**Background**

Specialist doctors can't reach every bedside in time. Hospitals want a telepresence robot: a mobile machine with a screen and cameras that a distant doctor drives through a ward to see, hear and talk to patients and staff. The maker is a small medical-electronics builder. Two fitters build each robot with hand tools and a bench press. About 100 are needed a year.

**Goals**

- Move in any direction and turn on the spot, at 0.8 m/s or more.
- Run 8 hours on a charge; recharge within 12 hours.
- Show the doctor's face at life size: picture at least 200 mm high, its centre 1.25 to 1.55 m above the floor.
- Turn the view 150° to each side, 20° up and 50° down, at 75°/s sideways and 45°/s up and down.
- Carry a telephone handset, an electronic stethoscope and a printer for orders.
- Notice obstacles all round from 0.6 m. A touch anywhere round the base must stop it without software.

**Constraints**

- Pass a 700 mm gap beside a bed, steered remotely, and turn within a 900 mm circle.
- No more than 115 kg.
- Climb 1:12 ramps and hold there without power; cross 8 mm door sills.
- Stand on a 10° slope, and withstand the usual push test for medical equipment: 150 N at 1.5 m.
- If the head meets a person, its lower edge presses with no more than 60 N.
- Staff can push the robot away by hand, even after an emergency stop.
- Survives daily disinfectant wiping and spilled drinks.
- Mains 100 to 240 V through an IEC 60320 C14 inlet; hospital 802.11 network.
- Build cost up to 15,000 euro; tooling up to 120,000 euro in all.

## Design

**What the ward asks of the base**

At 100 kg, a 1:12 ramp takes 100 × 9.81 / 12 = 82 N. The push test asks for 150 × 1.5 = 225 N m against tipping. The sill and "any direction" together settle the drive.

1. **Three driven balls.** Two wheels with castors can't move sideways. Omni-wheels can, but sideways they run on small rim rollers. A 25 mm roller needs 2.6 times its load to climb 8 mm; a 152 mm ball needs 0.5 times, in every direction. Three balls always stand on an uneven floor without springs. They sit at (0, -308) and (±172, 99).

2. **A pointed-arch plan.** A rectangle of the same 622 × 738 mm sweeps a 965 mm circle. A narrow nose and rounded rear corners bring that to about 790 mm. The 622 mm width leaves 39 mm a side for remote steering in the 700 mm gap.

3. **Stability, and a target three balls can't reach.** I estimate the centre of mass 398 mm up and 94 mm inside the flank of the balls' triangle. That resists 981 × 0.094 = 92 N m.
   - Widening to the full 700 mm gives about 109 N m.
   - Ballast would take the robot to 244 kg.
   - Four balls 459 mm apart would pass, but with their 200 mm housings and the bumper the base becomes 735 mm wide.
   - At the full 115 kg, four balls 410 mm apart hold 115 × 9.81 × 0.205 = 231 N m, 686 mm wide.

   So the base must change to those last four balls, or a push on the head can fell it. Slimmer housings have to be worked out, for room in the gap, for skirts that yield and for balls still further apart, and so do springs for uneven floors: with 6 N m to spare, the robot may lean only 0.8° on them under the push. A centre of mass 5 mm off the middle takes 115 × 9.81 × 0.005 = 5.6 N m of that, so its place has to be measured with the head turned each way. The controller limits starts and stops to 1 m/s²; a ball lifts at about 2.3.

**Turning a ball without holding it**

4. **Two 50 mm rollers on each ball**, 20° either side of its top, each in a turning bracket. Turning the bracket drives the ball; the roller's own spin lets it roll sideways. Small barrel rollers fill the open poles, and the two brackets stand a quarter turn apart. One toothed belt over three equal pulleys keeps them in step.
   - Motor: 24 V, 150 W, 2.8 N m at 350 rpm. The 76:25 radius ratio gives 8.5 N m, about 7 after losses, and 0.9 m/s.
   - Ahead, the two rear balls push 2 × 7 / 0.076 × cos 30° = 160 N, nearly twice the ramp's need.
   - Spring-applied brakes hold 8.5 N m a ball, or 194 N ahead. A momentary switch releases them straight from the battery.
   - Rollers are 42CrMo4, hardened and ground. The ball is urethane rubber on a hollow nylon core.

**Weight low, electronics high**

5. **Two 12 V, 45 Ah lead-acid blocks between the drives.** A lithium pack would save about 20 kg, but exactly where weight helps: resistance to tipping would fall to about 76 N m. Lead-acid also serves the cost aim. Computer, screen, cameras, radio, rangers and fan take about 54 W, or 64 W after conversion: 510 Wh in 8 hours from a nominal 1,080 Wh. The rest drives the robot.

6. **Plates and a folded column.** A 10 mm aluminium base plate carries the drives; an 8 mm deck stands on six posts. Two steel pans, 4 mm thick and 120 mm deep, rise to a 6 mm top plate. The push test puts 150 × 1.19 = 179 N m on their feet: 13 MPa in the webs, fore and aft, where corner notches leave 100 mm of their depth. The screwed lips at the feet are the weaker place and are still to be tested.

**A head that looks and gives way**

7. **Pan.** Swinging the head and neck to 90°/s in 0.3 s takes about 0.4 N m. A 1.5 N m gearmotor through a 4:1 belt is held to 3 N m, or 3.8 N m at its peak. Two 40 × 52 mm bearings 34 mm apart carry a 150 N push at 1.5 m: 150 × 414 / 34 = 1.8 kN on the upper one, 1.7 kN on the lower; each is rated for over 3 kN at rest. A pin and post stop it at ±170°.

8. **Tilt by worm and slip clutch.** A plain gearmotor would need a brake against the head's weight, about 1.8 N m. A one-start worm on a 50-tooth wheel has a 3.6° lead and holds itself. The 0.4 N m motor gives some 7.6 N m at 38% efficiency, at 54°/s. The wheel is clamped by a disc spring: 2 × 1,750 N × 0.117 × 12.25 mm = 5 N m. With the head's weight, that is 6.8 / 0.14 = 49 N at the lower edge.

9. **Neck front as an arc.** The display's rounded lower edge swings at 155 mm; the neck's front has a radius of 160 mm, so the 5 mm gap stays too narrow for a finger. The spindle holds the neck 82 mm above the cap, so that an arm fits under the display. A nylon collar covers it there, and its brim sheds drips past the cap's hole.

**Noticing people, and keeping drinks out**

10. **36 infrared rangers and a contact bumper.** Of these, 28 look out round the skirt and eight from the waist, two of those at the floor ahead. A foam roll hides contact strips with end resistors, so a broken lead also disables the balls in hardware.

11. **Covers.** Large ABS covers are vacuum-formed: injection tools for them would use up the tooling budget at 100 a year. A lap, a kerb and EPDM tape lie behind the seams.

**Cables that twist**

Most of the power climbs one side of the column, most signals the other. The head's cables hang free for 670 mm along the pan axis, so 170° of pan twists them by 250° a metre. They pass through the hollow spindle in a nylon liner and cross the tilt axis in a loop.

**Making**

- Vacuum-formed ABS, 3 mm, routed and painted: upper skirts, waist, chest, back, cap, bumper aprons. Needs draft and generous radii.
- Laser-cut and tapped: base plate, deck, shelf, top and head plates. Laser-cut and folded: column, brackets, battery tray, head arms. Laser-cut and rolled: lower skirts.
- Injection-moulded ABS: bezel, display back, hood, camera pod, speaker ring, and ranger brackets (3,400 a year). These need ribs and bosses.
- Laser-sintered nylon: cover blocks, lap, holsters, liner, collar. No tooling.
- Turned or milled: housings, rollers, carriers, pins, pan and worm parts.
- Investment-cast A356: two neck halves, milled where they fit.
- Poured: foam bumpers and ball treads.
- Bought: motors, belts, bearings, batteries, medical charger, computer, screen, cameras, rangers.

**Assembly and service**

1. Build rollers and brackets on the bench; press in bearings; close the housings.
2. Bolt tray and drives to the base plate; insert balls and retainers from below.
3. Add posts; slide batteries in from the sides; clamp and wire them.
4. Add deck, column, boards and skirt rangers.
5. Slide on the upper skirt; add shelf and waist cover, pan unit, chest, cap and collar.
6. Clamp the neck to the spindle and thread the loom. Hang the open head, plug it, then close it with the screen.
7. Fit service panel, back, lower skirts with bumpers, aprons and rear upper skirt.

For service, the front apron and lower skirt come off to uncover fuse and batteries.

**Check against the brief**

- 700 mm gap: met, 622 mm; to be tested with four balls, whose 686 mm leave 7 mm a side, less what the yielding skirts take up. 900 mm circle: met, about 790 mm, or 856 mm with four balls.
- 115 kg: met, about 100 kg; to be weighed with four balls, which 410 mm apart withstand the push only from 225 / (9.81 × 0.205) = 112 kg up.
- 0.8 m/s: met, 0.9 m/s in the slowest direction.
- Ramp: met, 160 N against 82 N; brakes 194 N.
- 8 mm sill: to be tested. The rear balls need 290 N × 34 mm / cos 30° = 11.4 N m each, plus what their guides take, of a 14 N m peak, and also a friction of about 0.48 between roller and ball.
- 10° slope: to be tested; the estimate gives 13.3° before it tips. Against sliding, the brakes must hold 981 × sin 10° = 170 N; they hold 194 N ahead, but only about 170 N sideways, so those of the four balls have to be worked out for this too.
- Push test: **missed**. It tips at 61 N, not 150 N, and a no-pushing sign can't cure that: staff have to push it.
- 8 hours: to be tested. 12-hour recharge: to be tested; an empty pack takes 9 hours at 5 A, then tapers.
- Picture: met, 228 mm high at 1.49 m.
- View: met to the sides, ±170°, and down, 60 + 12 = 72°, at 90 and 54°/s. **Missed** upward: the head tilts up 25°, but the camera pod looks 12° below the screen's axis, so the view rises only 25 - 12 = 13°, not 20°. The pod's lean must come down to 5° or less.
- Head pressure: to be tested for a person in front, 49 N by calculation. Met for an arm between the lower edge and the cap: the edge clears the cap by 1,490 - 155 - 1,213 = 122 mm, past the 120 mm ISO 13854 asks for an arm. With the neck right down on the cap it would be 40 mm, and a wrist would be caught: the lever there is 70 mm or less, so the clutch alone lets through 71 N or more.
- Obstacles at 0.6 m: **missed** for narrow ones. The beams fan out at the nose and the rear corners; 0.6 m out, they lie up to about 430 mm apart, so a leg can stand between them. The bumper has to catch that. Wide-beam ultrasonic sensors must fill the gaps; their number, and whether they notice a trouser leg, have to be tested.
- Touch stop: **missed** for things lower than 119 mm, such as a foot, which meet the hard apron under the roll, and for things that overhang the roll, such as a bed frame, which meet the skirt above it. To be tested at the two flank seams, where 20 mm has no strip. Apron and skirts must yield to a touch and press contact strips of their own in the same circuit. Bare toes fit under the apron's edge, 49 mm up, so it must come down to 20 mm; a ramp rises 166 / 12 = 14 mm under the overhang behind the rear balls. Whether a shoe or toes still get under it has to be tested.
- Pushing by hand: to be tested while someone holds the switch, which frees the brakes only with the battery connected and not quite flat. How hard they must push to turn the gearmotors back has to be measured. **Missed** for a dead pack: the brakes need a hand release as well, and how it reaches those of all four balls behind the skirts has to be worked out.
- Handset, stethoscope, printer, mains inlet, 802.11: met.
- Wiping and spills: to be tested.
- Two fitters, hand tools: met; joints are screwed, pressed, bonded, snapped or staked with a hot iron.
- Cost and tooling: not costed; both sums have to be worked out from suppliers' prices before release. Vacuum forming, laser-cut plate, sintered small parts and lead-acid batteries serve them.

**One ball too few**

None of the five changes above is in the model that follows. All hold up its release; the balls come first, since the whole base is drawn round three.

design.py (build123d, millimetres) builds the pieces and their assembly, and ends with product, the parts list, where each made piece names the folder of its shop programs. Part 1 of 6:

FILE: design.py
import functools
import math

from build123d import *


# ---- Skin
WALL = 3  # thermoformed ABS
SEAM = 0.6  # gap between covers
DRAFT, RIB_DRAFT, MOULD_WALL, RIB_T, ROOT_R = 1, 0.6, 2.5, 1.8, 1.2  # injection-moulded ABS
NOSE_Y = -432
PLAN = [(110, 50), (820, 87), (135, 180)]  # nose, flank and rear corner: radius, heading at its end
SHOULDER_PLAN = [(110, 50), (820, 83.5), (112, 180)]  # the same before the lean is taken off
SKIRT_Z, SHOULDER_Z, WAIST_Z, CHEST_Z, CAP_Z = 316, 557, 778, 1164, 1213
SKIRT_LEAN, MEAN_LEAN = 12.5, 20  # of the flanks; between flanks and rear
SKIRT_EDGE_R = 6.5
FACET_Y, FACET_SLOPE, FACET_R = -237, 45, 560  # the nose facet: its top, slope and crown
HATCH = [(-55, 24, 2), (55, 24, 2), (55, 154, 3), (20, 226, 4), (0, 233, 50), (-20, 226, 4), (-55, 154, 3)]  # across, down the facet, corner
HATCH_GAP = 0.8
HATCH_TOP_GAP = WALL  # more at the top, as the opening is routed from above
HATCH_SCREWS = [(-49, 31), (49, 31), (-49, 150), (49, 150), (0, 223)]
WINDOW_W, WINDOW_H, WINDOW_R, WIDE_WINDOW_W = 19, 31, 3.2, 85
SKIRT_WINDOW_Z, WAIST_WINDOW_Z = 353, 743
SKIRT_WINDOWS = [25, 76, *range(136, 571, 62), 645, 720, 795, 895]  # along the wall from the nose, all round
SLOT_D, SLOT_STAND_OFF = 20, 2.6  # the skirt's windows are cut level by a T-slot cutter and have square corners
SKIRT_PANE, SKIRT_PANE_T = (26, 38), 1  # bonded in behind them
CORNER_WINDOWS, CORNER_PANE_R = SKIRT_WINDOWS[-4:-2], 120  # the rear corners take curved panes
WAIST_WINDOWS = [107, 167, 218]  # along the wall from the middle; the outer two are routed from one direction
SPLIT_Y, BACK_Y = -40, 25  # where front and back covers meet; the flat back
TORSO = {  # height: the front, its arcs (radius, heading), the heading at the split, the flat back's half width
    SHOULDER_Z: (-232, [(480, 11), (62, 60)], 75, 130),
    WAIST_Z: (-170, [(500, 8), (112, 60)], 81, 112),
    CHEST_Z: (-170, [(900, 7), (95, 62)], 85, 140),
}
CAP_FRONT_Y, CAP_CROWN_R, CAP_EDGE_R, CAP_DRAFT = -171, 1500, 21, 3
CAP_PLAN = [(901, 7), (96, 62), (193, 86), (1200, 89), (55, 180)]
ROLL = [(28, 119), (34, 123), (36, 130), (25, 149), (1.8, 156)]  # the bumper's upper roll: stand-out from the skirt, height
APRON_OUT, APRON_R, APRON_DRAFT, APRON_EDGE_R = 31, 220, 3, 18  # its glossy lower tier: stand-out, belly, lean at the top, lower edge
APRON_FLANGE, APRON_SEAT, APRON_SCREW_INSET, APRON_SCREWS = 20, 0.5, 12, [100, 380, 560, 770, 900]  # under the base plate; along the wall from the nose
BUMPER_SEAM = 1.2  # the fine seam up the roll's nose
SPEAKER_Z, GRILLE_D = 1020, 160
KNOB_X, KNOB_Z = -62, 1110  # along the wall, height
KNOB_SCREW_Z = 7.5

FRAME_T = 4  # behind the hatch
KERB, LAP, SEAL = (8, 6), (20, 2.5), (16, 1.5)  # width and thickness of what keeps spills out behind the seams
RIBBON, RIBBON_LEADS, RIBBON_BOSS = (16, 3), [556, -930], 8  # the contact strips in the bumper, and where their leads leave
BAND_T, BAND_PLAY, BAND_BULGE = 2, 0.3, 0.2  # the rolled lower skirt
SHOULDER_SLOT, STRAP_T = 130, 4  # the upper skirt slides off forward past the column
BAND_SCREWS = [86, 258, 442, 690, 900]  # along the wall from the nose
HEM_SCREWS = [570, 800]  # low down, behind the bumper's apron
CAP_POST_D, CAP_SEAT = 10, 0.8
CAP_SCREWS = [(108, -125), (-108, -125), (62, 5), (-62, 5)]
SPEAKER_HOLES, SPEAKER_OPENING, GRILLE_PCD = 84, 134, 144

# ---- Threads and bearings
PITCH = {3: 0.5, 4: 0.7, 5: 0.8, 6: 1.0}
CLEAR = {3: 3.4, 4: 4.5, 5: 5.5, 6: 6.6}
BEARINGS = {"6000": (10, 26, 8), "6800": (10, 19, 5), "6801": (12, 21, 5), "6901": (12, 24, 6), "688": (8, 16, 5), "6808": (40, 52, 7)}  # ISO 15: bore, outside, width
SEATS = {size: outside - 0.01 for size, (_, outside, _) in BEARINGS.items()}  # fit M7
CIRCLIPS = {10: (9.6, 1, 3.3, 1.8, 1.5, 2.4), 40: (37.5, 1.75, 6, 4.4, 2.5, 5.6)}  # DIN 471: groove, thickness, lug, back, hole, gap
DOWEL_D = 4
HTD = {5: (0.57, 1.2, 2.1), 3: (0.38, 0.85, 1.2)}  # pitch: land under the pitch line, back over it, tooth depth
BELT_W, PULLEY_FACE, PULLEY_RIM = 9, 10.6, 1.2

# ---- Ball drives, x outward along the brackets' axes
BALL_R, TREAD_T, CORE_T = 76, 6, 9
BALLS = [(0, -308, -90), (172, 99, 30), (-172, 99, 150)]  # place and heading: as far out as the skirt allows
ROLLER_R, CONTACT = 25, 20  # the rollers touch the ball so many degrees from its top
ROLLER_Y, ROLLER_Z = (BALL_R + ROLLER_R) * math.sin(math.radians(CONTACT)), BALL_R + (BALL_R + ROLLER_R) * math.cos(math.radians(CONTACT))
SMALL_AT, SMALL_HALF, SMALL_PIN_HOLE = 17.5, 9.5, 2.97  # the small rollers in the open poles; their 3 mm pins are a press fit
NEEDLES, THRUST_T, THRUST_SPIGOT = (3, 6.5, 6), 0.5, 2  # DIN 618 HK0306, two in each, behind bronze washers that are pressed into the same bore
NEEDLE_SEAT = NEEDLES[1] - 0.01  # fit N6: on an h6 pin the needles keep 0.01 to 0.04 of clearance
STEM_L, CUP_D, CUP_Z, POCKET_Z, CARRIER_Z, CARRIER_T = 6, 26, 6.6, 9.5, 21, 3
CUP_RIM, CUP_BEVEL, CARRIER_WAIST = 20.3, 0.8, 5.5  # all clear the tread where a roller dents it
RECESS_D, LIP_R = CUP_D + 1, 1.2  # the main roller's lips are fully rounded, from the ball face into the recess
LIP_ANGLE = math.degrees(math.acos((RECESS_D / 2 + LIP_R) / (ROLLER_R - LIP_R)))  # from its equator
LIP_Z = (ROLLER_R - LIP_R) * math.sin(math.radians(LIP_ANGLE))
BLOCK_X, BLOCK_L, BLOCK_W = 32, 10, 18
BLOCK_PIN, BLOCK_PIN_Y, STEM_D = (2, 10), 6, 9.98  # spring pins keep the two blocks in line; the stems slip into their bearings with retaining compound
PIN_D, DRIVE_PIN_L, IDLER_PIN_L = 10, 55, 25
CROSS_PIN_D = 3  # spring pins through the end blocks and the pulleys carry the reversing torque, and keep the brackets in step
PIN_COLLAR_D, PIN_COLLAR_L, PIN_SEAT_D, LEAD_IN = 13, 3, PIN_D + 0.01, 0.5  # the bearing seats are m5
HOUSING_D, HOUSING_TOP, HOUSING_FLAT, HOUSING_STEP = 164, 190, 48, 144
WELL_X, WELL_Y, WELL_Z = 38, 69, 138  # the rollers' room
FLANGE_D, FLANGE_T = 200, 9
GUIDE_AT, GUIDE_D, GUIDE_L = 86.3, 20, 28
FORK_W, FORK_T, FORK_H, FORK_BOLTS = 66, 16, 32, 26
RETAINER_D, RETAINER_H, RETAINER_PCD, RETAINER_SEAT = 196, 22, 176, 7
MOTOR_PLATE_T, MOTOR_PLATE_SCREWS, BELT_TAKE_UP = 8, [(0, 158), (0, 182), (61, 182), (-61, 182)], 1.5  # a key reaches these screws past pulleys and belt
MOTOR_Z, MOTOR_D, MOTOR_L, MOTOR_PCD, MOTOR_BOX, MOTOR_SHAFT_L = 260, 56, 195, 45, 149, 34
PULLEY_X, DRIVE_TEETH, DRIVE_HUB, DRIVE_HUB_D = 60, 28, 9, 26

# ---- Frame
BASE_Z, BASE_T, DECK_Z, DECK_T, TOP_Z, TOP_T = 62, 10, 310, 8, 1130, 6  # upper faces and thicknesses
POST_D, FLANK_POSTS = 20, [300, 520]  # along the wall from the nose: the batteries slide out between them
SHOULDER_POSTS = [(115, 78), (-115, 78)]
RIM_GUIDE_AT, RIM_GUIDE_H = [40, 330, 490, 810], 10  # studs along the deck's edge centre the upper skirt
BATTERY, BATTERY_Y, BATTERY_POSTS = (197, 165, 170), -94, (66, 58)  # the posts lie outward, where a key reaches them
TRAY_T, TIE_ROD_X, TRAY_SCREWS = 2, 208, (72, 190)  # its screws lie off the batteries' way
FUSE_H, BUSH_T, WASHER_T, LUG_T = 10, 4, 1.6, 1  # the stack on the plus post, where the bush presses the lug onto the fuse
FUSE_STACK = FUSE_H + BUSH_T + WASHER_T
COLUMN_X, COLUMN_FRONT, COLUMN_BACK, COLUMN_T, COLUMN_LIP = 110, -100, 20, 4, 26
COLUMN_Y = (COLUMN_FRONT + COLUMN_BACK) / 2
LIP_X, COLUMN_FEET = 93, [COLUMN_Y - 30, COLUMN_Y + 30]
GROMMET_D, RACK_GROMMET_Z = 24, 742
RACK_Z, RACK_SCREWS = (350, 1040), [365, 650, 1020]
PANEL_Z, PANEL_T, PANEL_SCREWS, BACK_SCREWS = (580, 1120), 2, [600, 1075], [630, 850, 1100]
BAY_W, BAY_Z = 168, (600, 1100)
BRACKET_X, BRACKET_Y, BRACKET_HOLES, BRACKET_DROP, BRACKET_T = 144, -55, 17, 20, 4
SHELF_Z, SHELF_T = 700, 6
BRACKET_Z, BLOCK_Z = [SHOULDER_Z - WALL, SHELF_Z - SHELF_T], [600, 825]  # level brackets, and upright ones for the front covers
BLOCK_Y = COLUMN_Y - BRACKET_DROP
RANGER_FAR, RANGER_BACK, RANGER_NEAR, RANGER_HOLES, RANGER_FOOT = 29, 26, 28.5, 37, 10  # behind the windows, by their lean; Sharp GP2Y0A
RANGER_H, RANGER_T, RANGER_TIE = SKIRT_WINDOW_Z - DECK_Z, 3, -26.5
RANGER_W, RANGER_EAR_T, PEG_D, PEG_HEAD = 14, 1.5, 3, (5, 1)  # the bracket's pegs are heat-staked over the sensor's ears
FLOOR_RANGER, FLOOR_PITCH, HOLDER_FEET = (23, -151, 763), 40, [(40, -124), (-40, -124)]  # two look down through the wide window
LOOM_POST, LOOM_POST_L, CLIP_REACH, CLIP_D = (8, 648), 76, 11, 7  # the loom hangs from the neck down to a clip on this post

# ---- Electrics
BOARD_T, BOARD_EDGE, STANDOFF_H = 1.6, 5, 8
AMPLIFIER, POWER_BOARD, CONTROLLER = (76, 60), (156, 140), (156, 120)
POWER_Z, CONTROLLER_Z, HEAD_AMPLIFIER_Z, COMPUTER_Z, CHARGER_Z = 432, 575, 690, 860, 425
COMPUTER, CHARGER = (160, 160, 48), (160, 100, 55)
STOP_AT, BRAKE_AT, PRINTER_AT, PORTS_AT, FAN_AT, INLET_AT, SWITCH_AT = (45, 1060), (0, 1060), (0, 985), (42, 760), (42, 700), (-45, 630), (45, 630)
ENCODER_PINS, HOME_PINS, VOLUME_PINS = ["+5V", "GND", "A", "B"], ["+5V", "GND", "HOME"], ["VOLUME_A", "GND", "VOLUME_B"]
COMMAND_PINS, BRAKE_PINS = ["+5V", "GND", "ENABLE", "PWM", "DIR", "A", "B", "SENSE", "HOME"], ["BRAKE", "GND"]
CHARGER_PINS = ["CHARGE", "GND", "GND", "SUPPLY"]
CONTROLLER_FEED = ["+5V", "GND", "RELAY1", "RELAY2", "LEVEL", "DRIVE_LEVEL", "CHARGING", "PUSH"]
RANGER_ROWS = [range(1, 15), range(15, 29), range(29, 37)]
HANDSET_AT, SCOPE_AT = (-45, 740), (42, 815)
INLET_CUT, INLET_DEPTH, INLET_PINS, INLET_EARS = (27.5, 32), 24, [(-7, 3), (7, 3), (0, 7)], [(18, 0), (-18, 0)]  # IEC 60320 C14 with a fuse drawer

# ---- Pan
PAN_Y, PAN_RANGE = -90, [-170, 170]
SPINDLE_D, SPINDLE_BORE, SPINDLE_Z, STUB, STUB_TOP, CABLE_SLOT = 44, 30, 1073, (38, 34), 1323, 20
SPINDLE_SPACER_T, LINER_T = 4, 2
COLLAR_D, COLLAR_BRIM = 50, 62  # covers the spindle between cap and neck
PAN_HOUSING_H, PAN_HOUSING_PCD, PAN_FLANGE_T, PAN_LIP = 44, 76, 10, 3
PAN_TEETH, PAN_CENTRES, PAN_MOTOR_ANGLE, PAN_BELT_Z = (20, 80), 69, 45, 1147
PAN_STOP_R, STOP_PIN_D, STOP_POST_D, STOP_POST_H = 52, 6, 12, 34
PAN_HOME_R, SENSOR_L, SENSOR_GAP, SENSOR_PITCH = 48, 35, 0.8, 0.5  # the home sensors see the stop pin and the right head arm
HEAD_MOTOR_D, HEAD_MOTOR_L, HEAD_MOTOR_PCD = 36, 100, 28

# ---- Neck and head, about the tilt axis
TILT_Z, TILT_RANGE = 1490, [-25, 60]  # high enough for an arm between display and cap
NECK_W, NECK_EDGE_R, NECK_FOOT, NECK_TOE, NECK_TOE_R = 62, 8, -195, -30, 14
NECK_SWEEP, NECK_BACK = 160, [(80, 60), (130, 70)]  # its front follows the swing of the display's lower edge; its back is two arcs: radius, turn
NECK_HUB_R, NECK_TOP, NECK_ARM, NECK_NOSE_R, NECK_THROAT_R = 32, 60, 106, 12, 16
NECK_WALL, NECK_CORNER_R, GEAR_PAD, STUB_GRIP, CAST_STOCK = 4, 7.2, 31, 23, 0.8
ARM_SLOPE = 30  # the neck's upper arm and the worm in it
NECK_SCREWS = [(56, -187), (153.5, -70), (83, -76)]
STUB_SCREW_Z, NECK_SEAT = -178, 4
LOOM_D, LOOM_TIE, LOOM_LEAN = 6.4, (-16, 46), 15  # under the hood, the loom passes the tilt axis to a tie on the right head arm
GEAR_HALF, GEAR_END, GEAR_SCREWS, GEAR_DOWELS = 22, 27, [(-12, 42), (12, 42)], [(-12, 26), (12, 26)]  # the worm carrier
MODULE, WHEEL_TEETH, WHEEL_W, WORM_D, BACKLASH = 1, 50, 10, 16, 0.15
WORM_AT = (MODULE * WHEEL_TEETH + WORM_D) / 2
WORM_PLATE_T, WORM_PLATE_SCREWS, WORM_SCREW_Z = 6, (36, 23), 18
# The wheel is a slip clutch: 1750 N of disc spring on two greased faces pass 5 N m, nearly three times what the head's weight asks; a harder push moves the head and spares the teeth
CLUTCH_D, CLUTCH_SEAT, CLUTCH_THREAD, CLUTCH_PITCH, CLUTCH_FLAT, CLUTCH_T, CLUTCH_SPRING_H = 32, 17, 16, 1.5, 6.5, 3, 1.55
TILT_STOP_R = 25
ARM_X, ARM_T, SQUARE, VESA = 33, 4, 9, 100
FLAG_R, FLAG_EDGE = 46, -42  # the right arm covers its home sensor from full up to 20 degrees down
DISPLAY_W, DISPLAY_H, DISPLAY_R = 338, 280, 20
DISPLAY_FRONT, DISPLAY_SPLIT, DISPLAY_BACK, DISPLAY_HUMP = -70, -56, -36, -16
SCREEN, LCD, LCD_Y = (305, 229), (326.5, 253.5, 12), -66
LCD_GAP, LCD_PAD, LCD_PAD_X = 2, (10, 230, 3), 138  # foam strips press the panel into the bezel
HEAD_PLATE_Y, HEAD_PLATE_T, BEZEL_SCREWS = LCD_Y + LCD[2] + LCD_GAP, 6, (240, 263)
HEAD_UNIT_X, RECESS_X, RECESS_Z, LOOM_WINDOW = 105, 66, 70, (45, 75, 30, 24)  # the window: x, z, width, height
HOOD_W, HOOD_DRAFT, HOOD_EDGE_R = 140, 2, 14
HOOD = [(DISPLAY_BACK, -90, 0), (78, -74, 70), (78, 76, 70), (DISPLAY_BACK, 100, 0)]  # from the side: y, z, corner
HOOD_FLANGE, HOOD_SCREWS, HOOD_GAP = (160, 206, 18), (150, 120), 2
POD_AT, POD_PITCH = (0, -88, 168), 12  # middle of the pod's face
POD = [(0, 140, 62, 28), (40, 144, 66, 25), (108, 148, 77, 19)]  # depth, width, height, corner
POD_SCREW_X, POD_SCREW_Y, POD_LID_SCREWS, POD_FOOT, POD_FOOT_AT = 25, -46, [(69, 7), (-69, 7)], (80, 26), 31
LENS_X, LENS_HOLE, LENS_RING_D, LENS_RING_H = 38, 44.6, 55, 8
MIC_Y, MIC_DEPTH, MIC_D, MIC_PLINTH, MIC_SCREWS = 48.5, 60, 25.5, (38, 45), [(14, 40.5), (-14, 40.5)]
AERIAL_X, AERIAL_Z, AERIAL_L, AERIAL_LEAN = 86, 108, 126, (-4, 26)


# ---- Helpers
UP = (Align.CENTER, Align.CENTER, Align.MIN)
DOWN = (Align.CENTER, Align.CENTER, Align.MAX)


def sin(degrees):
    return math.sin(math.radians(degrees))


def cos(degrees):
    return math.cos(math.radians(degrees))


def tan(degrees):
    return math.tan(math.radians(degrees))


def at(point, axis=(0, 0, 1), x_dir=None):
    """A place whose z points along axis."""
    return Plane(point, x_dir=x_dir, z_dir=axis).location


def ring_of(radius, count, start=45):
    return [(radius * cos(start + 360 * k / count), radius * sin(start + 360 * k / count)) for k in range(count)]


def corners(width, height):
    return [(x * width / 2, y * height / 2) for x in (1, -1) for y in (1, -1)]


def rod(d, z0, z1, mode=Mode.ADD):
    """A cylinder from z0 to z1 at each of the current places."""
    with Locations((0, 0, (z0 + z1) / 2)):
        Cylinder(d / 2, abs(z1 - z0), mode=mode)


def bore(d, z0, z1):
    rod(d, z0, z1, Mode.SUBTRACT)


def boss(d, root, tip, mode=Mode.ADD):
    """A moulded pin or hole with draft, d across at its tip."""
    length = abs(tip - root)
    with Locations(at((0, 0, root), (0, 0, tip - root))):
        Cone(d / 2 + length * tan(RIB_DRAFT), d / 2, length, align=UP, mode=mode)


def slab(x, y, z, mode=Mode.ADD):
    """A box between pairs of coordinates."""
    with Locations((sum(x) / 2, sum(y) / 2, sum(z) / 2)):
        Box(abs(x[1] - x[0]), abs(y[1] - y[0]), abs(z[1] - z[0]), mode=mode)


def ribs(plane, points, size, height):
    """Moulded ribs that stand on a plane, with draft."""
    extrude([plane * Pos(*point) * Face.make_rect(*size) for point in points], height, taper=RIB_DRAFT)


def drilled(d, depth):
    """A blind hole down from z = 0, with the drill's point."""
    bore(d, 0, -depth)
    with Locations((0, 0, -depth)):
        Cone(0, d / 2, 0.3 * d, align=DOWN, mode=Mode.SUBTRACT)


def reamed(d, depth):
    bore(d, 0, -depth)
    drilled(d - 0.2, depth + 1)


def tapped(d, depth):
    bore(d, 0, -depth)
    drilled(d - PITCH[d], depth + 3 * PITCH[d])


def countersink(d):
    """For an ISO 10642 head that lies flush with z = 0."""
    with Locations((0, 0, 1)):
        Cone(d / 2, 1.12 * d + 1, 0.62 * d + 1, align=DOWN, mode=Mode.SUBTRACT)


def bearing_seat(size, depth=None):
    """Down from z = 0, with a lead-in."""
    bore(SEATS[size], 0, -(depth or BEARINGS[size][2]))
    Cone(SEATS[size] / 2, SEATS[size] / 2 + LEAD_IN, LEAD_IN, align=DOWN, mode=Mode.SUBTRACT)


def turned(*profile):
    """A solid about z from (diameter, z) corners; a third number is the radius of an arc to that corner."""
    with BuildPart(mode=Mode.PRIVATE) as body:
        with BuildSketch(Plane.XZ):
            with BuildLine():
                for a, b in zip(profile, [*profile[1:], profile[0]]):
                    ends = (a[0] / 2, a[1]), (b[0] / 2, b[1])
                    RadiusArc(*ends, b[2]) if len(b) > 2 else Line(*ends)
            make_face()
        revolve(axis=Axis.Z)
    return body.part


def rounded(*points):
    """A face through (x, y, corner radius) points."""
    face = Face(Wire.make_polygon([p[:2] for p in points]))
    for x, y, radius in points:
        if radius:
            face = face.fillet_2d(radius, [face.vertices().sort_by_distance((x, y, 0))[0]])
    return face if face.normal_at().Z > 0 else -face


def angle_section(a, b, t):
    """Sheet of thickness t bent at the origin, with legs along +x and +y and an inner radius of t."""
    return rounded((0, 0, 2 * t), (a, 0, 0), (a, t, 0), (t, t, t), (t, b, 0), (0, b, 0))


def plan(inset=0.0, z=0.0, front=NOSE_Y, arcs=PLAN):
    """A symmetric outline of tangent arcs, drawn in by inset: the base's pointed arch, or the cap."""
    with BuildSketch(Plane.XY.offset(z), mode=Mode.PRIVATE) as sketch:
        with BuildLine():
            at, heading = Vector(0, front + inset), 0
            for radius, to in arcs:
                arc = JernArc(at, (cos(heading), sin(heading)), radius - inset, to - heading, mode=Mode.ADD if heading else Mode.PRIVATE)
                at = arc @ 1
                if heading:
                    mirror(arc, Plane.YZ)
                else:
                    ThreePointArc((-at.X, at.Y), arc @ 0, at)
                heading = to
            Line(at, (-at.X, at.Y))
        make_face()
    return sketch.sketch.face()


FACET = Plane((0, FACET_Y, SHOULDER_Z), x_dir=(-1, 0, 0), z_dir=(0, -sin(FACET_SLOPE), cos(FACET_SLOPE)))  # y runs down the nose


def under_facet(depth):
    """All that lies deeper than this under the nose facet."""
    return Solid.make_cylinder(FACET_R - depth, 1100, Plane(FACET.from_local_coords((0, -600, -FACET_R)), x_dir=-FACET.z_dir, z_dir=FACET.y_dir))


def skirt_plan(z, wall=0.0):
    rise = z - SKIRT_Z + wall * sin(MEAN_LEAN)
    share = rise / (SHOULDER_Z - SKIRT_Z)
    arcs = [(r0 + (r1 - r0) * share, a0 + (a1 - a0) * share) for (r0, a0), (r1, a1) in zip(PLAN, SHOULDER_PLAN)]
    return plan(rise * tan(SKIRT_LEAN) + wall * cos(MEAN_LEAN), z, NOSE_Y, arcs)


@functools.cache
def skirt_body(wall=0.0, past=0.0):
    sections = [skirt_plan(z, wall) for z in (SKIRT_Z + SEAM - past, SHOULDER_Z - wall)]
    with BuildPart(mode=Mode.PRIVATE) as body:
        loft(sections, ruled=True)
        add(under_facet(wall), mode=Mode.INTERSECT)
        fillet([e for e in body.edges() if min((e @ 0).Z, (e @ 1).Z) > SKIRT_Z + 20], SKIRT_EDGE_R - wall)
    return body.part


def stations(outline, lengths):
    """Upright planes on an outline that face outward, so far along it from the middle of its front; negative lengths lie on the left."""
    wire = outline.outer_wire()
    box = wire.bounding_box()
    start = min((k / 100 for k in range(100)), key=lambda t: (wire @ t - Vector(0, box.min.Y, box.min.Z)).length)
    for _ in range(3):
        start = (start - (wire @ start).X / (wire % start).X / wire.length) % 1
    way = 1 if (wire % start).X > 0 else -1
    places = [(start + way * length / wire.length) % 1 for length in lengths]
    return [Plane(wire @ t, x_dir=wire % t * way, z_dir=(wire % t * way).cross(Vector(0, 0, 1))) for t in places]


def both(lengths):
    return [*lengths, *(-length for length in lengths)]


def front_line(level, inset=0.0):
    """The torso's front outline at one of its seams, from left to right."""
    front, arcs, last, _ = TORSO[level]
    x, y, heading, half = 0, front + inset, 0, []
    for radius, to in [*arcs, (None, last)]:
        radius = radius - inset if radius else (SPLIT_Y - y) / (cos(heading) - cos(to))
        turns = [heading + (to - heading) * k / 4 for k in range(1, 5)]
        half += [(x + radius * (sin(t) - sin(heading)), y + radius * (cos(heading) - cos(t))) for t in turns]
        (x, y), heading = half[-1], to
    points = [Vector(-x, y, level) for x, y in half[::-1]] + [Vector(0, front + inset, level)] + [Vector(x, y, level) for x, y in half]
    line, steps = Edge.make_spline(points), [k / 24 for k in range(25)]
    return Edge.make_spline([line @ t for t in steps], parameters=steps)


def torso_outline(level, inset=0.0):
    front, flat, back = front_line(level, inset), TORSO[level][3], BACK_Y - inset
    side = (front @ 1).X
    corner = Edge.make_bezier(front @ 1, (side - 3, SPLIT_Y + 26 - inset / 2, level), (flat + 30 - inset / 2, back, level), (flat, back, level))
    return Face(Wire([front, corner, Edge.make_line(corner @ 1, (-flat, back, level)), corner.mirror(Plane.YZ)]))


@functools.cache
def torso_body(low, high, wall=0.0):
    return Solid.make_loft([torso_outline(z, wall).outer_wire() for z in TORSO if low <= z <= high], ruled=True)


@functools.cache
def cap_body(wall=0.0, past=0.0):
    sections = [plan(wall + h * tan(CAP_DRAFT), CHEST_Z + h, CAP_FRONT_Y, CAP_PLAN) for h in (SEAM - past, 60)]
    with BuildPart(mode=Mode.PRIVATE) as body:
        loft(sections, ruled=True)
        with Locations((0, PAN_Y, CAP_Z - CAP_CROWN_R)):
            Sphere(CAP_CROWN_R - wall, rotation=(0, 90, 0), mode=Mode.INTERSECT)
        fillet(body.faces().sort_by(Axis.Z)[-1].edges(), CAP_EDGE_R - wall)
    return body.part


POD_PLANE = Plane(POD_AT, x_dir=(-1, 0, 0), z_dir=(0, cos(POD_PITCH), sin(POD_PITCH)))  # z runs back through the pod, y up


def pod_section(depth, width, height, corner, wall=0.0):
    """The pod's underside falls away by the draft, and its top rises."""
    middle = (height - POD[0][2]) / 2 - depth * tan(DRAFT)
    return Pos(0, middle, depth + wall) * rounded(*[(x * (width / 2 - wall), y * (height / 2 - wall), corner - wall) for x, y in ((1, 1), (-1, 1), (-1, -1), (1, -1))])


@functools.cache
def pod_body(wall=0.0):
    """With the microphone's housing on its plinth."""
    front, length = MIC_DEPTH + 1.5 * wall, POD[-1][0] - MIC_DEPTH
    with BuildPart(mode=Mode.PRIVATE) as body:
        loft([pod_section(*section, wall) for section in POD])
        fillet(body.faces().sort_by(Axis.Z)[0].edges(), 3.5 - wall)
        for depth in (0, length):
            grown = depth * tan(DRAFT) - wall
            with BuildSketch(Plane((0, MIC_PLINTH[1] - 10, front + depth))):
                RectangleRounded(MIC_PLINTH[0] + 2 * grown, 20 + 2 * grown, 5 + grown)
        loft(ruled=True)
        with Locations((0, MIC_Y, front)):
            Cone(MIC_D / 2 - wall, MIC_D / 2 + grown, length, rotation=(0, 0, -90), align=UP)
    return body.part


# ---- Covers
def facing(body, planes):
    """The same planes, leaning with the body's wall."""
    walls = [min(body.faces(), key=lambda face: face.distance_to(p.origin)) for p in planes]
    normals = [wall.normal_at(p.origin) for wall, p in zip(walls, planes)]
    return [Plane(p.origin, x_dir=Vector(0, 0, 1).cross(n), z_dir=n) for p, n in zip(planes, normals)]


@functools.cache
def skirt_windows():
    return facing(skirt_body(), stations(skirt_plan(SKIRT_WINDOW_Z), both(SKIRT_WINDOWS)))


def window_face(plane, width=WINDOW_W):
    return plane * rounded(*[(x * width / 2, y * WINDOW_H / 2, WINDOW_R) for x, y in ((1, 1), (-1, 1), (-1, -1), (1, -1))])


def slot_plane(window):
    """Level, at a skirt window's upper edge, on the cutter's axis; x points outward."""
    out = window.x_dir.cross(Vector(0, 0, 1))
    return Plane(window.origin + window.y_dir * WINDOW_H / 2 / window.y_dir.Z + out * SLOT_STAND_OFF, x_dir=out)


def skirt_pane_places(curved):
    """Each pane comes up to the wall from inside until it touches."""
    inside, found, start = skirt_body(WALL, 2).shell(), [], WALL + 2
    rim = [(x, y, -start - curved * x**2 / (2 * CORNER_PANE_R)) for x, y in corners(*SKIRT_PANE) + corners(0, SKIRT_PANE[1])]
    for station, plane in zip(both(SKIRT_WINDOWS), skirt_windows()):
        if (abs(station) in CORNER_WINDOWS) == curved:
            gap = min(inside.distance_to(plane.from_local_coords(point)) for point in rim)
            found.append(plane.offset(gap - start - SKIRT_PANE_T - 0.03).location)
    return found


def window_group(windows):
    """The router's plane and the openings of windows that are cut from one level direction."""
    x, y, _ = windows[0].z_dir + windows[-1].z_dir
    planes = [Plane(p.offset(-2).origin, x_dir=(-y, x, 0), z_dir=(x, y, 0)) for p in windows]
    return planes[0], [window_face(plane) for plane in planes]


def on_torso(body, z, lengths):
    return facing(body, stations(body.split(Plane.XY.offset(z)).faces().sort_by(Axis.Z)[0], lengths))


@functools.cache
def waist_windows():
    """The wide window, then the small ones."""
    return on_torso(torso_body(SHOULDER_Z, WAIST_Z), WAIST_WINDOW_Z, [0, *both(WAIST_WINDOWS)])


def waist_openings():
    """The router's plane and the openings for each set-up; all are cut level."""
    wide, *small = waist_windows()
    level = Plane(wide.offset(-2.8).origin, x_dir=(1, 0, 0), z_dir=(0, -1, 0))
    return [*map(window_group, (small[:1], small[1:3], small[3:4], small[4:])), (level, [window_face(level, WIDE_WINDOW_W)])]


def on_facet(x, y, depth=0.0):
    return FACET.location * Pos(0, y, -FACET_R) * Rot(0, math.degrees(math.asin(x / FACET_R)), 0) * Pos(0, 0, FACET_R - depth)


def hatch_outline(taller=0):
    return rounded(*[(x, y - taller * (y == HATCH[0][1]), radius) for x, y, radius in HATCH])


def hatch_opening():
    """The patch of the facet that is cut away."""
    outline = FACET * Face(hatch_outline(HATCH_TOP_GAP).outer_wire().offset_2d(HATCH_GAP))
    block = Solid.extrude(Pos(FACET.z_dir) * outline, FACET.z_dir * -10) & under_facet(0)
    return block.faces().filter_by(GeomType.CYLINDER).sort_by(SortBy.AREA)[-1]


REAR_X, REAR_Y, _ = plan().vertices().sort_by(Axis.X)[-1]  # skirts and bumper part where flank and rear corner meet
BAND_SCREW_Z = DECK_Z - DECK_T / 2
BAND_PLACES = stations(plan(0, BAND_SCREW_Z), both(BAND_SCREWS))
HEM_PLACES = stations(plan(0, BASE_Z - BASE_T / 2), both(HEM_SCREWS))
CREST, CREST_Z = max(ROLL)
APRON_Z = BASE_Z - BASE_T - WALL, ROLL[0][1] - SEAM
APRON_HOLES = [tuple(p.offset(-APRON_SCREW_INSET).origin)[:2] for p in stations(plan(), both(APRON_SCREWS))]
LEAD_PLACES = stations(plan(0, CREST_Z), RIBBON_LEADS)
CHEST_FRONT = TORSO[CHEST_Z][0]
SPEAKER = Plane((0, CHEST_FRONT, SPEAKER_Z), x_dir=(1, 0, 0), z_dir=(0, -1, 0))
KNOB = on_torso(torso_body(WAIST_Z, CHEST_Z), KNOB_Z, [KNOB_X])[0]
SHOULDER_SCREWS = [(x * BRACKET_X, BRACKET_Y + y * BRACKET_HOLES) for y in (-1, 1) for x in (1, -1)]  # the top blocks' screws stand over the front pair


def cap_height(x, y, wall=0.0):
    return CAP_Z - CAP_CROWN_R + math.sqrt((CAP_CROWN_R - wall) ** 2 - x**2 - (y - PAN_Y) ** 2)


def make_ribbon(side):
    """A strip switch at the back of the bumper's roll, which a touch anywhere squeezes against the skirt."""
    with BuildPart() as strip:
        with BuildSketch(Plane.XY.offset(CREST_Z)):
            add(plan(-RIBBON[1]))
            add(plan(), mode=Mode.SUBTRACT)
            split(bisect_by=Plane((0, REAR_Y + side * 10, 0), z_dir=(0, side, 0)))
        extrude(amount=RIBBON[0] / 2, both=True)
        with Locations(LEAD_PLACES[side > 0]):
            rod(RIBBON_BOSS, -BAND_T - 1, 1)
    return strip.part


def bumper(side):
    """The roll's front (-1) or rear (1) length, bonded to its lower skirt and taken off with it; its ends and back have draft."""
    bottom, top, seam = ROLL[0][1], ROLL[-1][1], BUMPER_SEAM
    outside = [[plan(-out, z) for out, z in ROLL[k:k + 3]] for k in (0, 2)]
    room = [plan(-abs(z - CREST_Z) * tan(RIB_DRAFT), z) for z in (bottom, CREST_Z, top)]
    end = [(REAR_Y + side * (SEAM / 2 + abs(z - CREST_Z) * tan(DRAFT)), z, 0) for z in (0, CREST_Z, 200)]
    strip = make_ribbon(side)
    with BuildPart() as foam:
        for sections in outside:
            loft(sections)
        nose = foam.part & Solid.make_box(seam, 100, top, Plane((-seam / 2, NOSE_Y - 100, 0)))
        add(nose - Pos(0, seam, 0) * foam.part, mode=Mode.SUBTRACT)
        loft(room, ruled=True, mode=Mode.SUBTRACT)
        extrude(Plane.YZ * rounded(*end, (-side * 500, 200, 0), (-side * 500, 0, 0)), 400, both=True, mode=Mode.SUBTRACT)
        add(strip, mode=Mode.SUBTRACT)
    return foam.part


def make_bumper_front():
    return bumper(-1)


def make_bumper_rear():
    return bumper(1)


def apron_body(wall=0.0, past=0.0):
    low, high, centre = APRON_Z[0] + wall, APRON_Z[1], APRON_Z[1] + APRON_R * sin(APRON_DRAFT)
    belly = [(APRON_R * cos(APRON_DRAFT) - APRON_OUT - math.sqrt((APRON_R - wall) ** 2 - (z - centre) ** 2), z) for z in (low, (low + high) / 2, high)]
    sections, run_on = [plan(*level) for level in belly], plan(belly[-1][0] - past * tan(APRON_DRAFT), high + past)
    with BuildPart(mode=Mode.PRIVATE) as body:
        loft(sections)
        fillet(body.faces().sort_by(Axis.Z)[0].edges(), APRON_EDGE_R - wall)
        if past:
            loft([sections[-1], run_on], ruled=True)
    return body.part


def apron_opening():
    """The floor is cut out, and the flange that is left passes round the rear balls' retainers."""
    with BuildSketch(Plane.XY.offset(APRON_Z[0]), mode=Mode.PRIVATE) as opening:
        add(plan(APRON_FLANGE))
        with Locations(*[ball[:2] for ball in BALLS[1:]]):
            Circle(RETAINER_D / 2 + 2)
    return opening.sketch.face()


def bumper_apron(side):
    """The lower tier's front (-1) or rear (1); it stands back from the roll, so that the roll is touched first."""
    outside, inside, opening = apron_body(), apron_body(WALL), apron_opening()
    with BuildPart() as apron:
        add(outside)
        add(inside, mode=Mode.SUBTRACT)
        extrude(opening, WALL, both=True, mode=Mode.SUBTRACT)
        split(bisect_by=Plane((0, REAR_Y + side * SEAM / 2, 0), z_dir=(0, side, 0)))
        with Locations(*APRON_HOLES):
            bore(5, APRON_Z[0], APRON_Z[0] + WALL)
            bore(10, APRON_Z[0], APRON_Z[0] + APRON_SEAT)
    return apron.part


def make_bumper_apron_front():
    return bumper_apron(-1)


def make_bumper_apron_rear():
    return bumper_apron(1)


def on_rim(inset, lengths):
    return [(p.origin.X, p.origin.Y) for p in stations(plan(inset), lengths)]


def band(keep):
    """The lower skirt's front or rear."""
    with BuildPart() as skirt:
        with BuildSketch(Plane.XY.offset(BASE_Z - BASE_T)):
            add(plan())
            add(plan(BAND_T), mode=Mode.SUBTRACT)
            with Locations(Pos(REAR_X, REAR_Y) * Rot(0, 0, -3), Pos(-REAR_X, REAR_Y) * Rot(0, 0, 3)):
                Rectangle(10, SEAM, mode=Mode.SUBTRACT)
        extrude(amount=SKIRT_Z - BASE_Z + BASE_T)
        add(skirt.solids().sort_by(Axis.Y)[keep], mode=Mode.REPLACE)
        with Locations(*BAND_PLACES, *HEM_PLACES):
            bore(5, -5, 5)
        with Locations(*LEAD_PLACES):
            bore(RIBBON_BOSS + 1, -5, 5)
    return skirt.part


def make_lower_skirt_front():
    return band(0)


def make_lower_skirt_rear():
    return band(1)


def shoulder_opening():
    return rounded((-SHOULDER_SLOT, -165, 6), (SHOULDER_SLOT, -165, 6), (SHOULDER_SLOT, REAR_Y + 8, 6), (-SHOULDER_SLOT, REAR_Y + 8, 6))


def skirt_slots(side):
    return [slot_plane(p) for p in skirt_windows() if (p.origin.Y - REAR_Y) * side > 0]


def skirt_shell(side):
    """The upper skirt's front (-1) or rear (1), with its windows."""
    outside, inside, slots = skirt_body(), skirt_body(WALL, 2), skirt_slots(side)
    with BuildPart(mode=Mode.PRIVATE) as shell:
        add(outside)
        add(inside, mode=Mode.SUBTRACT)
        split(bisect_by=Plane((0, REAR_Y + side * SEAM / 2, 0), z_dir=(0, side, 0)))
        with BuildSketch(*slots):
            SlotCenterPoint((10, 0), (0, 0), SLOT_D)
        extrude(amount=-WINDOW_H, mode=Mode.SUBTRACT)
    return shell.part


def make_upper_skirt():
    shell, hatch = skirt_shell(-1), hatch_opening()
    with BuildPart() as skirt:
        add(shell)
        extrude(Pos(0, 0, 5) * hatch, 15, dir=(0, 0, -1), mode=Mode.SUBTRACT)
        with BuildSketch(Plane.XY.offset(SHOULDER_Z)):
            add(shoulder_opening())
            with Locations(*SHOULDER_SCREWS):
                Circle(2.5)
        extrude(amount=5, both=True, mode=Mode.SUBTRACT)
    return skirt.part


def make_upper_skirt_rear():  # two screws free it, and with it the rear amplifiers
    return skirt_shell(1)


def shoulder_sheet(half, span, z, thickness):
    with BuildPart() as sheet:
        slab((-half, half), span, (z, z + thickness))
        fillet(sheet.edges().filter_by(Axis.Z), 1)
        with Locations(*SHOULDER_POSTS):
            bore(7, z, z + thickness)
    return sheet.part


def make_shoulder_plate():  # fills the skirt's slot behind the column
    return shoulder_sheet(SHOULDER_SLOT - SEAM, (BACK_Y - WALL - 0.3, REAR_Y - SEAM / 2), SHOULDER_Z - WALL, WALL)


def make_shoulder_strap():  # bonded under the plate and the rear skirt; its ends carry the front skirt
    return shoulder_sheet(SHOULDER_SLOT + 25, (REAR_Y - 26, REAR_Y + 16), SHOULDER_Z - WALL - STRAP_T, STRAP_T)


def facet_sheet(outline, depth, thickness, hole):
    """A plate curved like the nose facet, with the hatch's five holes."""
    with BuildPart() as sheet:
        extrude(FACET * outline, 15, both=True)
        add(under_facet(depth), mode=Mode.INTERSECT)
        add(under_facet(depth + thickness), mode=Mode.SUBTRACT)
        with Locations(*[on_facet(x, y) for x, y in HATCH_SCREWS]):
            bore(hole, -12, 2)
    return sheet.part


def make_hatch():
    return facet_sheet(hatch_outline(), 0, WALL, 3.6)


def make_hatch_frame():  # bonded in behind the opening
    outline = rounded((-67, 12, 6), (67, 12, 6), (67, 152, 20), (24, 229, 6), (-24, 229, 6), (-67, 152, 20))
    opening = rounded((-39, 40, 6), (39, 40, 6), (39, 144, 20), (12, 210, 6), (-12, 210, 6), (-39, 144, 20))
    return facet_sheet(outline - opening, WALL, FRAME_T, 3)


def pane(width):
    with BuildPart() as window:
        with BuildSketch():
            RectangleRounded(width - 0.4, WINDOW_H - 0.2, WINDOW_R)
        extrude(amount=2)
    return window.part


def make_window():
    return pane(WINDOW_W)


def make_skirt_window():
    with BuildPart() as window:
        with BuildSketch():
            RectangleRounded(*SKIRT_PANE, 2)
        extrude(amount=SKIRT_PANE_T)
    return window.part


def make_corner_window():
    with BuildPart() as window:
        with BuildSketch(Plane.XZ):
            with Locations((0, SKIRT_PANE_T - CORNER_PANE_R)):
                Circle(CORNER_PANE_R)
                Circle(CORNER_PANE_R - SKIRT_PANE_T, mode=Mode.SUBTRACT)
            Rectangle(SKIRT_PANE[0], 10, mode=Mode.INTERSECT)
        extrude(amount=SKIRT_PANE[1] / 2, both=True)
    return window.part


def make_wide_window():
    return pane(WIDE_WINDOW_W)


def torso_shell(low, high, y):
    outside, inside = torso_body(low, high), torso_body(low, high, WALL)
    with BuildPart(mode=Mode.PRIVATE) as shell:
        slab((-250, 250), y, (low + SEAM / 2, high - SEAM / 2))
        add(outside, mode=Mode.INTERSECT)
        add(inside, mode=Mode.SUBTRACT)
    return shell.part


def make_waist_cover():
    shell, windows = torso_shell(SHOULDER_Z, WAIST_Z, (-300, SPLIT_Y - SEAM / 2)), [face for _, faces in waist_openings() for face in faces]
    with BuildPart() as cover:
        add(shell)
        extrude(windows, 14, both=True, mode=Mode.SUBTRACT)
    return cover.part


def make_chest_cover():
    shell = torso_shell(WAIST_Z, CHEST_Z, (-300, SPLIT_Y - SEAM / 2))
    with BuildPart() as cover:
        add(shell)
        with Locations(SPEAKER):
            bore(SPEAKER_OPENING, -15, 5)
            with Locations(*ring_of(GRILLE_PCD / 2, 2, 90)):
                bore(CLEAR[3], -15, 5)
        with Locations(KNOB):
            bore(7.5, -6, 3)
    return cover.part


def bay_opening():
    return rounded(*[(x * BAY_W / 2, BAY_Z[k], 12) for x, k in ((-1, 0), (1, 0), (1, 1), (-1, 1))])


def make_back_cover():
    shell = torso_shell(SHOULDER_Z, CHEST_Z, (SPLIT_Y + SEAM / 2, 60))
    with BuildPart() as cover:
        add(shell)
        with BuildSketch(behind(BACK_Y)):
            add(bay_opening())
            with Locations(*[(x, z) for x in (LIP_X, -LIP_X) for z in BACK_SCREWS]):
                Circle(2.5)
            with Locations(*[(x, z) for x in (LIP_X, -LIP_X) for z in PANEL_SCREWS]):  # clear of the service panel's screws
                Circle(4.5)
        extrude(amount=6, both=True, mode=Mode.SUBTRACT)
    return cover.part


def make_cap():
    outside, inside = cap_body(), cap_body(WALL, 2)
    with BuildPart() as cap:
        add(outside)
        add(inside, mode=Mode.SUBTRACT)
        with Locations((0, PAN_Y, CAP_Z)):
            bore(COLLAR_D + 4, -8, 2)
        with Locations(*[(x, y, cap_height(x, y) - CAP_SEAT) for x, y in CAP_SCREWS]):
            bore(5, -8, 0)
            bore(9, 0, 4)
    return cap.part


def make_cap_floor():
    """Closes the cap from below where it overhangs the back."""
    with BuildPart() as floor:
        with BuildSketch(Plane.XY.offset(CHEST_Z + SEAM)):
            add(plan(WALL + 0.3, 0, CAP_FRONT_Y, CAP_PLAN))
            add(Pos(0, 0, -CHEST_Z) * torso_outline(CHEST_Z, 2 * WALL), mode=Mode.SUBTRACT)
            split(bisect_by=behind(SPLIT_Y + 15))
        extrude(amount=WALL)
    return floor.part


def torso_room(z, gap):
    """The room inside the covers at that height, less a gap, laid on z = 0."""
    return Pos(0, 0, -z) * torso_body(SHOULDER_Z, CHEST_Z, WALL + gap).split(Plane.XY.offset(z), Keep.BOTTOM).faces().sort_by(Axis.Z)[-1]


def make_shoulder_kerb():
    """Bonded to the skirt: it locates the covers' feet and dams what runs under them."""
    outside, inside = (torso_room(SHOULDER_Z + KERB[1], gap) for gap in (0.5, KERB[0]))
    with BuildPart() as kerb:
        with BuildSketch(Plane.XY.offset(SHOULDER_Z)):
            add(outside)
            add(inside, mode=Mode.SUBTRACT)
            Rectangle(2 * SHOULDER_SLOT, 100, mode=Mode.SUBTRACT)
        extrude(amount=KERB[1])
    return kerb.part


def lining(x, y, z, thickness):
    """A strip that lies against the covers' inside, within a box."""
    outside, inside = (torso_body(SHOULDER_Z, CHEST_Z, WALL + gap) for gap in (0.1, thickness))
    with BuildPart() as strip:
        slab(x, y, z)
        add(outside, mode=Mode.INTERSECT)
        add(inside, mode=Mode.SUBTRACT)
    return strip.part


SEAL_Y = (SPLIT_Y - SEAL[0] / 2, SPLIT_Y + SEAL[0] / 2)


def make_waist_lap():  # bonded into the waist cover; the chest cover lies over it
    return lining((-250, 250), (-300, SEAL_Y[0] - 0.5), (WAIST_Z - LAP[0] / 2, WAIST_Z + LAP[0] / 2), LAP[1])


def make_side_seal(side):
    return lining((0, side * 250), SEAL_Y, (SHOULDER_Z + KERB[1] + 0.5, CHEST_Z - SEAM), SEAL[1])


def make_cap_seal():
    with BuildPart() as seal:
        for gap, mode in ((0.1, Mode.ADD), (SEAL[1], Mode.SUBTRACT)):
            add(torso_body(WAIST_Z, CHEST_Z, WALL + gap), mode=mode)
            extrude(torso_outline(CHEST_Z, WALL + gap), SEAL[0] / 2, dir=(0, 0, 1), mode=mode)
        slab((-250, 250), (-300, SEAL_Y[0] - 0.5), (CHEST_Z - SEAL[0] / 2, CAP_Z), Mode.INTERSECT)
    return seal.part


def make_foot_seal():  # on the back cover; the shoulder plate presses against it
    with BuildPart() as seal:
        with Locations((0, BACK_Y - WALL - SEAL[1] / 2, SHOULDER_Z + WALL)):
            Box(2 * SHOULDER_SLOT - SEAM, SEAL[1], SEAL[0])
    return seal.part


def cover_block(z, side):
    """Bonded into a front cover, and screwed from behind through an upright bracket."""
    room = torso_body(SHOULDER_Z, CHEST_Z, WALL + 0.1)
    with BuildPart() as block:
        slab((side * (BRACKET_X - 7), side * 220), (BLOCK_Y - 24, BLOCK_Y), (z - 12, z + 12))
        add(room, mode=Mode.INTERSECT)
        with Locations(at((side * BRACKET_X, BLOCK_Y, z), (0, 1, 0))):
            bore(5, 0, -11)
    return block.part


def top_block(side):
    """Bonded into the chest cover, and screwed down on the top plate."""
    room = torso_body(WAIST_Z, CHEST_Z, WALL + 0.1)
    x, y = SHOULDER_SCREWS[0]
    with BuildPart() as block:
        slab((side * (x - 7), side * 220), (y - 12, y + 22), (TOP_Z, TOP_Z + 6))
        slab((side * (x + 8), side * 220), (y - 12, y + 22), (TOP_Z, TOP_Z + 24))
        add(Pos(0, 0, -0.2) * room, mode=Mode.INTERSECT)
        with Locations((side * x, y, TOP_Z)):
            bore(5, 0, 6)
    return block.part


def make_waist_block_right():
    return cover_block(BLOCK_Z[0], 1)


def make_waist_block_left():
    return cover_block(BLOCK_Z[0], -1)


def make_chest_block_right():
    return cover_block(BLOCK_Z[1], 1)


def make_chest_block_left():
    return cover_block(BLOCK_Z[1], -1)


def make_top_block_right():
    return top_block(1)


def make_top_block_left():
    return top_block(-1)


def speaker_ring_body():
    return turned((0, -8), (GRILLE_D + 0.4, -8), (GRILLE_D, 5), (GRILLE_D - 14, 12, -7.2), (143, 12), (142, 10.8), (140, 10.8), (134, 13.5, -3.1), (132, 13.5), (132, 12), (126, 12), (92, 2), (0, 2))

def make_speaker_ring():
    """Rim and baffle, hollow from behind: the speaker is screwed to its back, the grille lies in its front."""
    chest, body = SPEAKER.to_local_coords(torso_body(WAIST_Z, CHEST_Z)), speaker_ring_body()
    inner = GRILLE_D - 2 * MOULD_WALL
    hollow = turned((0, -8), (inner + 0.4, -8), (inner, 4.5), (GRILLE_D - 14, 9, -4.7), (127, 9), (97.2, 0.5), (92, 0.5), (92, 2), (0, 2))
    throat = turned((92.3, -8), (96.9, -8), (97.2, 0.5), (92, 0.5))
    with BuildPart() as ring:
        add(body)
        add(hollow, mode=Mode.SUBTRACT)
        with Locations(*ring_of(GRILLE_PCD / 2, 2, 90)):
            boss(6, 9.5, -1)
            bore(2.3, -1, 8.5)
        add(chest, mode=Mode.SUBTRACT)
        add(throat)
        with Locations(*corners(SPEAKER_HOLES, SPEAKER_HOLES)):
            boss(7, 10, -8)
            boss(2.7, -8, 5, Mode.SUBTRACT)
        add(body, mode=Mode.INTERSECT)
    return ring.part


def make_grille():
    spots = [(5 * (i + j % 2 / 2), 5 * sin(60) * j) for i in range(-13, 14) for j in range(-14, 15)]
    with BuildPart() as grille:
        perforation = [Pos(*p) * Wire.make_circle(1.25) for p in spots if math.hypot(*p) < 61]
        extrude(Face(Wire.make_circle(65.8), perforation), 1)
    return grille.part


# ---- Ball drive
def make_ball_core():
    with BuildPart() as core:
        Sphere(BALL_R - TREAD_T)
        Sphere(BALL_R - TREAD_T - CORE_T, mode=Mode.SUBTRACT)
    return core.part


def make_ball_tread():
    with BuildPart() as tread:
        Sphere(BALL_R)
        Sphere(BALL_R - TREAD_T, mode=Mode.SUBTRACT)
        bore(2, 0, BALL_R)  # left by the needle that keeps the core from floating
    return tread.part


def make_retainer():
    """Stands with its upper face on z = 0."""
    gap = BALL_R + 1
    mouth = [2 * math.sqrt(gap**2 - (BALL_R - BASE_Z + BASE_T + h) ** 2) for h in (0, RETAINER_H - 2)]
    body = turned((mouth[0], 0), (mouth[1], 2 - RETAINER_H, gap), (mouth[1], -RETAINER_H), (156, -RETAINER_H), (RETAINER_D, -5), (RETAINER_D, 0))
    with BuildPart() as retainer:
        add(body)
        with Locations(*ring_of(RETAINER_PCD / 2, 4)):
            bore(CLEAR[5], 0, -RETAINER_H)
            bore(10, -RETAINER_SEAT, -RETAINER_H)
    return retainer.part


def make_fork():
    with BuildPart() as fork:
        Box(FORK_T, FORK_W, FORK_H, align=UP)
        with BuildSketch(Plane.YZ):
            RectangleRounded(GUIDE_L + 1, 2 * (FORK_H - 6), 3.5)
        extrude(amount=FORK_T, both=True, mode=Mode.SUBTRACT)
        with Locations((0, FORK_BOLTS), (0, -FORK_BOLTS)):
            bore(CLEAR[6], 0, FORK_H)
        with Locations(at((0, 0, BALL_R - BASE_Z), (0, 1, 0))):
            bore(6, -FORK_W, FORK_W)
        bore(DOWEL_D, 0, FORK_H)
    return fork.part


def make_guide_roller():
    return turned((6.1, -GUIDE_L / 2), (GUIDE_D - 3, -GUIDE_L / 2), (GUIDE_D - 3, GUIDE_L / 2, -66), (6.1, GUIDE_L / 2))


FORK_PLACES = [Rot(0, 0, 90 * k) * Pos(GUIDE_AT, 0, BASE_Z) for k in range(4)]
FLANGE_Z = BASE_Z + FORK_H
HOUSING_BOLTS = [fork * Pos(0, y, FORK_H + FLANGE_T) for fork in FORK_PLACES for y in (FORK_BOLTS, -FORK_BOLTS)]


def housing_blank():
    """The ball housing as turned."""
    room = BALL_R + 2.5
    low, high = (2 * math.sqrt(room**2 - (z - BALL_R) ** 2) for z in (FLANGE_Z, HOUSING_STEP + 2))
    return turned((high, HOUSING_TOP), (high, HOUSING_STEP + 2), (low, FLANGE_Z, room), (FLANGE_D, FLANGE_Z), (FLANGE_D, FLANGE_Z + FLANGE_T),
                  (HOUSING_D, FLANGE_Z + FLANGE_T), (HOUSING_D, HOUSING_TOP - 1), (HOUSING_D - 2, HOUSING_TOP))


def make_ball_housing():
    blank = housing_blank()
    with BuildPart() as housing:
        add(blank)
        with BuildSketch(Plane.XY.offset(WELL_Z)):
            RectangleRounded(2 * WELL_X, 2 * WELL_Y, 9.5)
        extrude(amount=HOUSING_TOP - WELL_Z, mode=Mode.SUBTRACT)
        for side in (1, -1):  # each bearing goes in from its own side, against a lip
            slab((side * HOUSING_FLAT, side * 90), (-90, 90), (HOUSING_STEP, HOUSING_TOP), Mode.SUBTRACT)
            with Locations(*[at((side * HOUSING_FLAT, y, ROLLER_Z), (side, 0, 0)) for y in (ROLLER_Y, -ROLLER_Y)]):
                bearing_seat("6000")
                bore(22, 0, -HOUSING_FLAT)
        with Locations(*ring_of(GUIDE_AT, 4, 0)):
            bore(DOWEL_D, FLANGE_Z, FLANGE_Z + FLANGE_T)
        with Locations(*[at((HOUSING_FLAT, y, z), (1, 0, 0)) for y, z in MOTOR_PLATE_SCREWS]):
            bore(5, 0, -10)
        with Locations(*HOUSING_BOLTS):
            bore(CLEAR[6], 0, -FLANGE_T)
    return housing.part


def make_motor_plate():
    half = [(72, HOUSING_STEP + BELT_TAKE_UP + 0.5, 3), (72, 200, 10), (30, MOTOR_Z + 32, 10)]
    with BuildPart() as plate:
        with BuildSketch():
            add(rounded(*half, *[(-x, y, r) for x, y, r in half[::-1]]))
            holes(22, [(ROLLER_Y, ROLLER_Z), (-ROLLER_Y, ROLLER_Z)])
            with Locations(*MOTOR_PLATE_SCREWS):  # the plate slides up with the motor, to tension the belt
                SlotCenterToCenter(2 * BELT_TAKE_UP, 6, rotation=90, mode=Mode.SUBTRACT)
            with Locations((0, MOTOR_Z)):
                Circle(13.2, mode=Mode.SUBTRACT)
                holes(CLEAR[5], ring_of(MOTOR_PCD / 2, 4))
        extrude(amount=MOTOR_PLATE_T)
    return plate.part
